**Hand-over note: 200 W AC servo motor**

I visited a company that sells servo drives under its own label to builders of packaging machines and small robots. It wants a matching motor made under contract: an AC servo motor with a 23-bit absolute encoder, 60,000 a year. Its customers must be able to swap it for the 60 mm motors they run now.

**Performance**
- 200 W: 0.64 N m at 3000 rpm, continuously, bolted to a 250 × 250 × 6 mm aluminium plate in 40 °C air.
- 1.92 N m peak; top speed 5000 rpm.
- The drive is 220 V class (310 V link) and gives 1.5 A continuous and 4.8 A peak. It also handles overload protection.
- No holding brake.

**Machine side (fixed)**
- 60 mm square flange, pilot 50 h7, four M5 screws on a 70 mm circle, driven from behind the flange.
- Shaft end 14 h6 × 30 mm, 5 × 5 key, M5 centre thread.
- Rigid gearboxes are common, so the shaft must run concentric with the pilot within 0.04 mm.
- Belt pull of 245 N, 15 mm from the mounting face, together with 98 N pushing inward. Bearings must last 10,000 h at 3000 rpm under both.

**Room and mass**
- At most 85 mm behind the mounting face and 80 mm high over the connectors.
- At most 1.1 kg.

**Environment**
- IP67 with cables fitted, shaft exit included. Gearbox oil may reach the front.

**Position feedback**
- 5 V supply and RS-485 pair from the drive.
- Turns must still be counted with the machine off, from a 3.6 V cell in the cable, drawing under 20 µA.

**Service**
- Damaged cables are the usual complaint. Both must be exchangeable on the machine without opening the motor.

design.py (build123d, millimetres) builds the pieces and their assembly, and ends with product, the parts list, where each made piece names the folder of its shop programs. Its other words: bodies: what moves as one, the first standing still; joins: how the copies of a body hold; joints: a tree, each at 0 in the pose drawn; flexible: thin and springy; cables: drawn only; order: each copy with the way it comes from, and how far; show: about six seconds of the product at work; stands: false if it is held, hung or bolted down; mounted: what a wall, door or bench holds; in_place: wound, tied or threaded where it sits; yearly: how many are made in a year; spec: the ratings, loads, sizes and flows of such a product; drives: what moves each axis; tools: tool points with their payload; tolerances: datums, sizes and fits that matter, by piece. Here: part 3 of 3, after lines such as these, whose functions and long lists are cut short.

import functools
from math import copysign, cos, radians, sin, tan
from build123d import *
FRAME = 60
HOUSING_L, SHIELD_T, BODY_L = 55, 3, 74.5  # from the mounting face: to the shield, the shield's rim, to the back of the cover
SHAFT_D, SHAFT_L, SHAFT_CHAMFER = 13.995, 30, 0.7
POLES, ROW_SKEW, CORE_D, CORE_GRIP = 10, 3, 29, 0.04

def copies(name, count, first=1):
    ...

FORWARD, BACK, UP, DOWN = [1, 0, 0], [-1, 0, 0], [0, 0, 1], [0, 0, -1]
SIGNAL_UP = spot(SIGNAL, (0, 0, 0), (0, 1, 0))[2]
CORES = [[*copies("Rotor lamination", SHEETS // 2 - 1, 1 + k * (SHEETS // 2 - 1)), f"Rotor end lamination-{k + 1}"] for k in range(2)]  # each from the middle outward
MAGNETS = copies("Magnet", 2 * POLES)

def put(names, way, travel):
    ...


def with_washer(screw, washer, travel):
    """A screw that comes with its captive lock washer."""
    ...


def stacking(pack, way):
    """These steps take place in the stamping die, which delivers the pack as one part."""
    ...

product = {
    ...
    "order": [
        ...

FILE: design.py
        put("Shield dowel-1", BACK, 8), put("Wave washer-1", BACK, 56),
        {"group": "rotor", "steps": [
            {"put": ["Shaft-1"]},
            # Both packs go onto the shaft on the same two pins of the press.
            {"group": "front pack", "steps": stacking(CORES[0], BACK)}, put("@front pack", BACK, 52),
            {"group": "rear pack", "steps": stacking(CORES[1], FORWARD)}, put("@rear pack", BACK, 40),
            put(MAGNETS[:POLES], FORWARD, 20), put(MAGNETS[POLES:], BACK, 20),
            {"put": ["Magnet band-1"], "in_place": "wound"}, put("Balance putty-1", FORWARD, 10), put("Balance putty-2", BACK, 10),
            put(["Front bearing inner ring-1", "Front bearing outer ring-1"], FORWARD, 45),
            put("Rear shield-1", BACK, 20), put("Shield O-ring-1", FORWARD, 90),
            put(["Rear bearing inner ring-1", "Rear bearing outer ring-1"], BACK, 18), put("Circlip-1", BACK, 10),
            put("Bearing retainer-1", BACK, 10), put(copies("Retainer screw", 3), BACK, 12),
        ]},
        put("@rotor", BACK, 90), put(copies("Shield screw", 4), BACK, 14),
        put("Shaft seal-1", FORWARD, 34), put("Key-1", UP, 8),
        {"group": "lamp holder", "steps": [{"put": ["Encoder frame-1"]}, put("Encoder lamp-1", BACK, 12)]}, put("@lamp holder", BACK, 12),
        # The hub is clamped first. Then the shaft turns under a camera, the disc is nudged until its track runs true within 0.003 (47 arcsec),
        # and UV adhesive fixes it on the hub's flange.
        put("Encoder hub-1", BACK, 12), put("Hub screw-1", BACK, 12), put("Code disc-1", BACK, 10), put("Turn magnet-1", BACK, 8),
        {"group": "board", "steps": [{"put": ["Encoder board-1"]}, put("Detector-1", FORWARD, 5), put("Encoder header-1", BACK, 5)]},
        # A tool shifts the live board until the detector lies on its tracks within 0.03; then it is screwed tight and the lamp is soldered.
        # What error is left is measured against a reference encoder and stored in the board's memory.
        put("@board", BACK, 8), put(copies("Encoder screw", 3), BACK, 20),
        # The harness comes on its socket; its plug passes sideways through the cover's window, with the wires laid along its back.
        {"group": "cover", "steps": [
            {"put": ["Encoder cover-1"]}, put(copies("Cover insert", 2), SIGNAL_UP, 6), put("Encoder socket gasket-1", SIGNAL_UP, 6),
            put(["Encoder socket-1", *copies("Encoder contact", 7)], SIGNAL_UP, 8), put(copies("Encoder socket screw", 2), SIGNAL_UP, 10), put("Cover gasket-1", FORWARD, 6),
        ]},
        put("Harness plug-1", DOWN, 6), put("@cover", BACK, 20), put(copies("Cover screw", 4), BACK, 22),
        put(["Power plug-1", "Power plug gasket-1", "Gland nut-1"], UP, 14), *with_washer("Power plug screw-1", "Lock washer-1", 18), *with_washer("Power plug screw-2", "Lock washer-2", 18),
        put(["Encoder plug-1", "Encoder plug gasket-1"], SIGNAL_UP, 10), put(copies("Encoder plug screw", 2), SIGNAL_UP, 14),
    ],
    "show": [
        {"move": {"shaft": 90}, "seconds": 0.8}, {"move": {"shaft": 180}, "seconds": 0.8}, {"move": {"shaft": -90}, "seconds": 1.2},
        {"move": {"shaft": 720}, "seconds": 2, "steady": True}, {"move": {"shaft": 0}, "seconds": 1.6},
    ],
    "spec": {
        "grams": 950,
        "size": [BODY_L + SHAFT_L, FRAME, None], "volts": 220, "watts": 200, "ip": 67,
        "mates": [["Housing-1", "PCD 70"], ["Shaft-1", "M5"]],
        "loads": [{"on": "Shaft-1", "newtons": 245, "way": [0, 0, -1], "at": [SHAFT_L / 2, 0, FRAME / 2]}, {"on": "Shaft-1", "newtons": 98, "way": BACK, "at": [SHAFT_L, 0, FRAME / 2]},
                  {"joint": "shaft", "newton_metres": 1.92}],
    },
    "stands": False, "mounted": ["Housing-1"],
}
